Packers and machine builders who move cartons, sheet and smooth panels by robot need a vacuum suction cup that screws onto the gripper they already own. The cup must settle on work that lies a little askew, carry it without letting it hang loose, and leave no scratches. Worn cups are changed on the line by operators, using one spanner and with no loose parts to lose.

We are a specialist maker with hundreds of cup patterns, each sold in modest numbers through dealers. Dealers quote lift by our house rule: lip area times vacuum, divided by four. We have lathes, mills, sheet-metal tools, moulding presses for rubber and plastics, and printers. Castings, pressings, springs and plating come from local suppliers.

The gripper's hollow stem has a 3/8-18 NPT male thread and a 12.5 mm bore. It is both mount and air line, and reaches up to 10 mm into a standard port.

| Need | Target or limit |
|---|---|
| Rated lift at 68 kPa below atmosphere, to the nearest newton | 54 N (5.5 kg) |
| Work out of square | 5° each way |
| Drop of the work under rated lift, from fully drawn up | 5 mm at most |
| Diameter, also when pressed flat | 75 mm at most |
| Height, lip to mounting face | 35 mm at most |
| Mass | 40 g at most |
| Air passage | no narrower than the stem's bore |
| Tightening on the stem | 10 N m |
| Contact with flat work | nothing hard |
| Room temperature | 5 to 45 °C |
| Volume | 3,000 a year |
| Cost | $6 to make, $6,000 for tooling |

The designer's answer:

**1. What the lift rating asks of the lip**

The house rule fixes the lip area: 54 N × 4 / 0.068 MPa is about 3,180 mm². A 50 mm lip gives only 1,963 × 0.068 / 4 = 33 N. A 3 inch lip is 76.2 mm and breaks the 75 mm limit. I take 63.5 mm (2.5 inches), which has 3,167 mm² and rates at 53.8 N, or 54 N rounded.

The joints behind the lip are checked at the full theoretical pull, 3,167 × 0.068 = 215 N, so that the cup lets go of the work before it comes apart.

**2. One plain skirt, not a bellows**

A bellows would follow crooked work better. The height limit leaves room for a fold, but each fold adds travel under load, and the work may drop only 5 mm. A plain skirt is estimated to use 3 mm of that already.

So the working face is one straight cone, 7.7 mm deep, from a 0.3 mm flat at the lip to a central land 24 mm across, measured before its edge is rounded. At 5° of tilt, one side of the lip stands 63.5 × sin 5° = 5.5 mm higher than the other. The 7.7 mm depth covers that.

The skirt is 1 mm thick at the rim, where it must follow the work. It grows to about 2.9 mm at the root, where it carries the load into the hub through a 2 mm blend. A metal plate behind the skirt would cut the drop. But a steel ring 1 mm thick, 50 mm outside and 26.5 mm inside to clear the hub, adds 11 g to a cup of about 35 g, which breaks the 40 g limit.

A faint ring, 56 mm across and 0.05 mm deep, marks the working face.

**3. Keeping metal off the work**

The stem needs a metal thread, because a soft one would strip and leak. That metal must stay clear of the work when the skirt is flat. The land touches first, and the insert's end lies 4.7 mm behind it: 3.5 mm of opening and a 1.2 mm soft ledge over the metal.

The ledge's bore is 15 mm and the insert's is 14.5 mm, so the whole passage is wider than the stem's 12.5 mm. No hose or fitting is added.

**4. Joining soft to hard**

A cup pushed over a barbed nipple is easy to mould, but it makes two pieces to stock and lose. I mould the body round the insert, and the user replaces the whole cup.

Three things hold the joint:
- **Bond.** The primed shank has about 1,300 mm² of surface. The full pull gives 215 / 1,300 = 0.17 MPa on average. A well-set bond should bear 1 MPa or more, to be tested.
- **Hook.** A groove 18.6 mm across and 4.5 mm wide lies behind a 22 mm flange. The body fills it and hooks 1.7 mm deep.
- **Knurl.** The flange's rim is knurled against turning.

The hub is 26.5 mm across at its root, which leaves 2.2 mm of soft wall round the flange. That ring has 166 mm² and carries 215 / 166 = 1.3 MPa at the full pull.

**5. An insert as long as its thread needs**

The taper thread wedges the port open, so no groove may thin the wall where the stem reaches, down to 10 mm. The groove therefore starts 10.5 mm under the mounting face. Add 4.5 mm of groove and 2 mm of flange, and the insert is 17 mm long.

The wall outside the thread's root is 2.7 mm in the barrel. Two flats 21 mm apart take the spanner on the head, so the 10 N m goes straight from brass to stem and never through the soft body. They leave 1.9 mm of wall at the countersink.

The material is C360 brass, which cuts freely and needs no plating. A die-cast insert would need its own die out of the $6,000, and its thread would still have to be cut.

**6. Soft body: TPE, not cured rubber**

Cured rubber would hold the press for minutes per shot. TPE of about 50 Shore A only has to cool, with the brass setting the pace at an estimated 45 s. At 3,000 a year, a one-cavity mould loaded by hand is enough.

The mould shapes the cup in these ways:
- It parts and vents at the lip's edge, so the sealing cone has no parting line across it.
- The melt enters through the ledge's bore, away from the seal.
- The insert's 24.5 mm shoulder is wider than its 23 mm head. This leaves a ring 0.75 mm wide for the mould to shut off on.
- The thread fades out 0.3 mm before the buried end, so no melt runs along it past the mould's pin.
- The hub has 1° of draft and the opening 6°.

**Making**

1. Insert: turn, groove, knurl, bore, thread and part off from 25 mm bar in one set-up. Cut the taper thread with a single-point tool. Mill the flats and tumble.
2. Degrease, mask the head and bore, and prime the shank.
3. Bake the insert and load it hot. The melt alone would warm a cold one to an estimated 60 °C, too cool to set the primer.
4. Body: inject round the insert in a vertical press, with the lip upward.
5. Cut out the gate with a 15 mm tube knife. Trim flash without nicking the lip.

**Assembly and service**

1. Drop the insert head first over the pin in the mould's lower half, at any clocking, until the shoulder seats.
2. Close, fill, cool, and push the cup off by its insert.
3. Leak-test on a glass plate.
4. Warm the cup to 45 °C, draw it onto the plate at 68 kPa and pull it by its insert to 162 N. Scrap it if it lets go or its hub slips.
5. The user tapes the stem, screws the cup on by hand and tightens it by the flats. A worn cup comes off the same way.

**Check against the brief**

| Target | Verdict |
|---|---|
| Lift 54 N | Rating met by the house rule: 53.8 N, rounded. Real pull-off missed: an estimated 109 N of the 162 N needed |
| 5° out of square | Depth is enough, 5.5 of 7.7 mm; sealing to be tested |
| Drop 5 mm | Estimated 3 mm; to be tested |
| Diameter 75 mm | Met: 63.5 mm relaxed, at most 66.4 mm flat |
| Height 35 mm | Met: 29.4 mm |
| Mass 40 g | Met by the volumes, about 35 g: 25.5 g brass, 9 g TPE. To be weighed |
| Air passage | Met: 14.5 mm at the narrowest |
| 10 N m | To be tested; the flats are only 9.4 mm wide |
| Nothing hard on flat work | Met: brass 4.7 mm behind the land |
| 5 to 45 °C | To be tested, warm end first |
| 3,000 a year | Met on the estimated 45 s: about 38 hours of cooling a year in one cavity |
| Cost | Not costed. Before release, insert, priming, moulding and proof pull must be priced against $6, and the tooling against $6,000. Served by the one-cavity mould, the turned insert and TPE |

**Weak spots**

The model still has the skirt that needs stiffening.

- The land has no air grooves. Fully flat on smooth work, only the 18.3 mm mouth is sure to pull: 264 mm² × 0.068 = 18 N. A heavier load draws the hub back until more area opens, which is where the drop comes from. Pull-off is estimated at 109 N, about twice the rating and not four times. Twice is needed with the robot's acceleration counted in, or the work may drop, and even the full 215 N gives that only up to about 1 g upward. So dealers quote a limit beside the lift, stops included: 0.5 g up or down, or 0.25 g sideways, not both together. Upward, the load moving is then at most 54 × 1.5 = 81 N. Sideways only friction holds the work, at an estimated 0.5 when dry, so 0.25 g asks for 54 × 0.25 / 0.5 = 27 N of grip on top of the 54 N, again 81 N. Wet or oily work needs a lower limit, to be found by trial. Twice 81 N is 162 N, which the skirt misses by 53 N. Before release it must be stiffened until pull-off tests at 45 °C show 162 N; how much thicker or harder that makes it has to be found by trial. A stiffer skirt settles less readily on crooked work, so the 5° seal has to be tested with it.
- Warm, the hook alone may roll off the flange at an estimated 66 to 82 N. The joint then depends on the primer, so the bake must not be skipped. A missed bake doesn't show and could drop the work, so every cup gets a proof pull at 45 °C, to 162 N, which the hook alone can't bear; the handling adds to the cost of making. The skirt as drawn would let go at an estimated 109 N and fail every cup, so this pull has to wait for the stiffer one.

design.py (build123d, millimetres) builds the pieces and their assembly, and ends with product, the parts list, where each made piece names the folder of its shop programs. Its other words: bodies: what moves as one, the first standing still; joins: how the copies of a body hold; joints: a tree, each at 0 in the pose drawn; holds_by: the pair that keeps a setting, or hand, or load; lifted: off the floor for this move; springs: their two ends; order: each copy with the way it comes from, and how far; show: about six seconds of the product at work; stands: false if it is held, hung or bolted down; mounted: what a wall, door or bench holds; part_of: the larger machine; carries: the load of its use; yearly: how many are made in a year; spec: the ratings, loads, sizes and flows of such a product; turn: leaves its place by turning; tools: tool points with their payload.

FILE: design.py

from math import atan2, ceil, cos, degrees, pi, radians, sin, tan

from build123d import *

# Both pieces are built on the bore, with z running from the lip plane toward the mount.

# Cup body
LIP_D = 63.5
LIP_FLAT = 0.3  # one straight sealing cone runs from this flat to the land
RIM_T = 1
RING_D = 56  # faint ring in the working face
RING_DEPTH = 0.05
RING_R = 1
CONE_DEPTH = 7.7  # also the stroke by which the vacuum draws the skirt flat
LAND_D = 24  # the land rests on the work when the cup is drawn flat
LAND_R = 2
OPENING_D = 17.6  # at its floor
OPENING_DEPTH = 3.5
OPENING_DRAFT = 6
LEDGE_D = 15  # the ledge covers the insert's end face
LEDGE_T = 1.2
HUB_D = 26.5
HUB_ROOT_Z = 10.4
HUB_DRAFT = 1
HUB_BLEND_R = 2
HUB_EDGE_R = 0.3

# Insert, from its buried end: flange, groove, full-walled barrel, shoulder, head
SHANK_D = 22  # flange and barrel; leaves 2.7 mm of brass round the stem
SHANK_L = 12  # all of it primed and bonded to the hub
SHANK_R = 0.5  # at the buried end and in the groove's corners
FLANGE_T = 2
GROOVE_D = 18.6  # the hub hooks behind the flange here, against pulling out
GROOVE_W = 4.5
SHOULDER_D = 24.5  # the mould shuts off on its face
SHOULDER_T = 1
HEAD_D = 23
HEAD_H = 5
HEAD_CHAMFER = 0.5
FLATS_AF = 21  # two flats for a 21 mm spanner
FLATS_H = 4.7

# Port: 3/8-18 NPT female to ASME B1.20.1, its wide end at the mounting face
PITCH = 25.4 / 18
TAPER = 1 / 16  # on the diameter
THREAD_ANGLE = 60
PITCH_D = 15.93  # at the mounting face
MINOR_D = 14.8  # at the mounting face
ROOT_FLAT = 0.1
BORE_D = 14.5
THREAD_L = 16.7  # it runs out in the bore's mouth on the cup side
RUN_OUT_TURNS = 0.5
LEAD_IN_D = 17.2  # 90 degree countersink for the stem

CONE_D = LIP_D - 2 * LIP_FLAT
CONE_SLOPE = atan2(CONE_DEPTH, (CONE_D - LAND_D) / 2)
RING_Z = (CONE_D - RING_D) / 2 * tan(CONE_SLOPE)
MOUTH_D = OPENING_D + 2 * OPENING_DEPTH * tan(radians(OPENING_DRAFT))
FLOOR_Z = CONE_DEPTH + OPENING_DEPTH
INSERT_Z = FLOOR_Z + LEDGE_T
INSERT_L = SHANK_L + HEAD_H
HEIGHT = INSERT_Z + INSERT_L
HUB_TOP_Z = INSERT_Z + SHANK_L
HUB_TOP_D = HUB_D - 2 * (HUB_TOP_Z - HUB_ROOT_Z) * tan(radians(HUB_DRAFT))
GROOVE_Z = INSERT_Z + FLANGE_T
FLANK = tan(radians(THREAD_ANGLE / 2))
MAJOR_D = PITCH_D + (PITCH / 2 - ROOT_FLAT) / FLANK  # at the mounting face
RUN_OUT_L = RUN_OUT_TURNS * PITCH
RUN_OUT_D = MAJOR_D - (THREAD_L - RUN_OUT_L) * TAPER  # at the root, where the run-out begins
TAPER_L = (MINOR_D - BORE_D) / TAPER  # the tapered crests run out in the parallel bore
LEAD_IN_H = (LEAD_IN_D - MINOR_D) / (2 - TAPER)

VACUUM_KPA = 68
SAFETY_FACTOR = 4
RATED_N = round(pi / 4 * LIP_D**2 * VACUUM_KPA / 1000 / SAFETY_FACTOR)
SKIRT_TILT = 5  # degrees each way

LEAN = atan2((LIP_D - FLATS_AF) / 2, HEIGHT - RIM_T)
LYING = Pos(0, 0, LIP_D / 2 * cos(LEAN) + RIM_T * sin(LEAN)) * Rot(0, 90 + degrees(LEAN), 0) * Rot(0, 0, 90)


def corners(section, *points):
    """The corners of a half section that lie at the given (radius, z)."""
    return [section.vertices().sort_by_distance((*point, 0))[0] for point in points]


def body_section():
    """Half section of skirt and hub, with the air passage through land and ledge."""
    hub_root = (HUB_D / 2, HUB_ROOT_Z)
    hub_edge = (HUB_TOP_D / 2, HUB_TOP_Z)
    land = (LAND_D / 2, CONE_DEPTH)
    with BuildSketch(Plane.XZ) as section:
        Polygon(
            (LIP_D / 2, 0),
            (LIP_D / 2, RIM_T),
            hub_root,
            hub_edge,
            (LEDGE_D / 2, HUB_TOP_Z),
            (LEDGE_D / 2, FLOOR_Z),
            (OPENING_D / 2, FLOOR_Z),
            (MOUTH_D / 2, CONE_DEPTH),
            land,
            (CONE_D / 2, 0),
            align=None,
        )
        fillet(corners(section, hub_root), HUB_BLEND_R)
        fillet(corners(section, hub_edge), HUB_EDGE_R)
        fillet(corners(section, land), LAND_R)
        with Locations(Pos(RING_D / 2, RING_Z) * Rot(Z=-degrees(CONE_SLOPE)) * Pos(0, RING_DEPTH - RING_R)):
            Circle(RING_R, mode=Mode.SUBTRACT)
    return section.sketch


def shank_section():
    """Half section of the insert's buried shank, which is also its seat in the hub."""
    with BuildSketch(Plane.XZ) as section:
        # The flange's rim is knurled against turning; it is drawn smooth
        with Locations((0, INSERT_Z)):
            Rectangle(SHANK_D / 2, SHANK_L, align=Align.MIN)
        with Locations((0, HUB_TOP_Z - SHOULDER_T)):
            Rectangle(SHOULDER_D / 2, SHOULDER_T, align=Align.MIN)
        with Locations((GROOVE_D / 2, GROOVE_Z)):
            Rectangle((SHANK_D - GROOVE_D) / 2, GROOVE_W, align=Align.MIN, mode=Mode.SUBTRACT)
        groove_floor = [(GROOVE_D / 2, GROOVE_Z), (GROOVE_D / 2, GROOVE_Z + GROOVE_W)]
        fillet(corners(section, (SHANK_D / 2, INSERT_Z), *groove_floor), SHANK_R)
    return section.sketch


def root_d(depth):
    """Diameter of the thread's root, so far under the mounting face."""
    fading = BORE_D + (RUN_OUT_D - BORE_D) * (THREAD_L - depth) / RUN_OUT_L
    return min(MAJOR_D - depth * TAPER, fading)


def thread_section(turns):
    """Section of the tapered right-hand thread groove, so many turns from its inner end."""
    z = HEIGHT - THREAD_L + turns * PITCH
    root = root_d(HEIGHT - z) / 2
    mouth = PITCH - ROOT_FLAT / 4  # the groove's width just inside the crests
    depth = (mouth - ROOT_FLAT) / 2 / FLANK
    with BuildSketch(Plane.XZ.rotated((0, 0, 360 * turns))) as section:
        Polygon(
            (root, z - ROOT_FLAT / 2),
            (root, z + ROOT_FLAT / 2),
            (root - depth, z + mouth / 2),
            (root - depth, z - mouth / 2),
            align=None,
        )
    return section.sketch


def make_cup_body():
    with BuildPart() as body:
        revolve(body_section(), Axis.Z)
        revolve(shank_section(), Axis.Z, mode=Mode.SUBTRACT)
    return body.part


def make_insert():
    with BuildPart() as insert:
        # Round head with two spanner flats
        with BuildSketch(Plane.XY.offset(HUB_TOP_Z)):
            Circle(HEAD_D / 2)
        extrude(amount=HEAD_H)
        chamfer(insert.edges().sort_by(Axis.Z)[-1], HEAD_CHAMFER)
        with BuildSketch(Plane.XY.offset(HEIGHT)):
            Rectangle(SHOULDER_D, SHOULDER_D)
            Rectangle(SHOULDER_D, FLATS_AF, mode=Mode.SUBTRACT)
        extrude(amount=-FLATS_H, mode=Mode.SUBTRACT)
        # Shank with flange, groove and shoulder
        revolve(shank_section(), Axis.Z)
        # Bore: parallel length, taper and lead-in
        with BuildSketch(Plane.XZ):
            Polygon(
                (0, INSERT_Z),
                (BORE_D / 2, INSERT_Z),
                (BORE_D / 2, HEIGHT - TAPER_L),
                (LEAD_IN_D / 2 - LEAD_IN_H, HEIGHT - LEAD_IN_H),
                (LEAD_IN_D / 2, HEIGHT),
                (0, HEIGHT),
                align=None,
            )
        revolve(axis=Axis.Z, mode=Mode.SUBTRACT)
        # Pipe thread, turn by turn from the cup side out through the mounting face
        for turn in range(ceil(THREAD_L / PITCH)):
            loft([thread_section(turn + angle / 360) for angle in range(0, 361, 15)], mode=Mode.SUBTRACT)
    return insert.part


def on_bore(z):
    return list((LYING * Pos(0, 0, z)).position)


if __name__ == "__main__":
    assembly = Compound(children=[
        LYING * make_insert(),  # Insert-1
        LYING * make_cup_body(),  # Cup body-1
    ])

TO_MOUNT = list(Plane(LYING).z_dir)
TO_WORK = list(-Plane(LYING).z_dir)

product = {
    "name": "Vacuum suction cup",
    "yearly": 3000,
    "part_of": "vacuum gripper of a robot",
    "pieces": {
        "Insert": {"folder": "insert", "material": "brass C360", "finish": "brass"},
        "Cup body": {"folder": "cup_body", "material": "TPE", "finish": "#1456b0 plastic"},
    },
    # The hub is bonded to the insert and stays with it. Only the lip moves, on the skirt, a spring drawn relaxed.
    "bodies": {"hub": ["Insert-1"], "lip": ["Cup body-1"]},
    "joins": [["Cup body-1", "Insert-1", "overmould"]],
    "joints": [{
        "name": "skirt",
        "type": "turn-slide",
        "on": "hub",
        "moves": "lip",
        "at": on_bore(CONE_DEPTH / 2),
        "axis": TO_MOUNT,
        "about": list(Plane(LYING).y_dir),
        "range": {"slide": [0, CONE_DEPTH], "turn": [-SKIRT_TILT, SKIRT_TILT]},
        "holds_by": "load",
        "lifted": True,
    }],
    "springs": [{"copy": "Cup body-1", "from": ["lip", on_bore(0)], "to": ["hub", on_bore(INSERT_Z)]}],
    "stands": False,
    "mounted": ["Insert-1"],
    "tools": [{"on": "Cup body-1", "at": on_bore(0), "payload_kg": round(RATED_N / 9.81, 1)}],
    "carries": [{"on": ["Cup body-1"], "newtons": RATED_N, "way": TO_WORK}],
    # The body is moulded round the primed insert, not pushed onto it
    "order": [{"put": ["Insert-1"]}, {"put": ["Cup body-1"], "from": TO_WORK, "travel": INSERT_L}],
    "show": [
        step
        for tilt in (SKIRT_TILT, -SKIRT_TILT)
        for step in (
            {"move": {"skirt.turn": tilt}, "seconds": 0.7},
            {"move": {"skirt.turn": 0, "skirt.slide": CONE_DEPTH}, "seconds": 1},
            {"move": {"skirt.slide": CONE_DEPTH}, "seconds": 0.6},
            {"move": {"skirt.slide": 0}, "seconds": 0.7},
        )
    ],
    "spec": {
        "grams": 35,
        "mates": [["Insert-1", "3/8 NPT"]],
        "flows": [{"of": "air", "bar": -VACUUM_KPA / 100, "in": on_bore(FLOOR_Z), "out": on_bore(HEIGHT - LEAD_IN_H), "bore": 14}],
    },
}
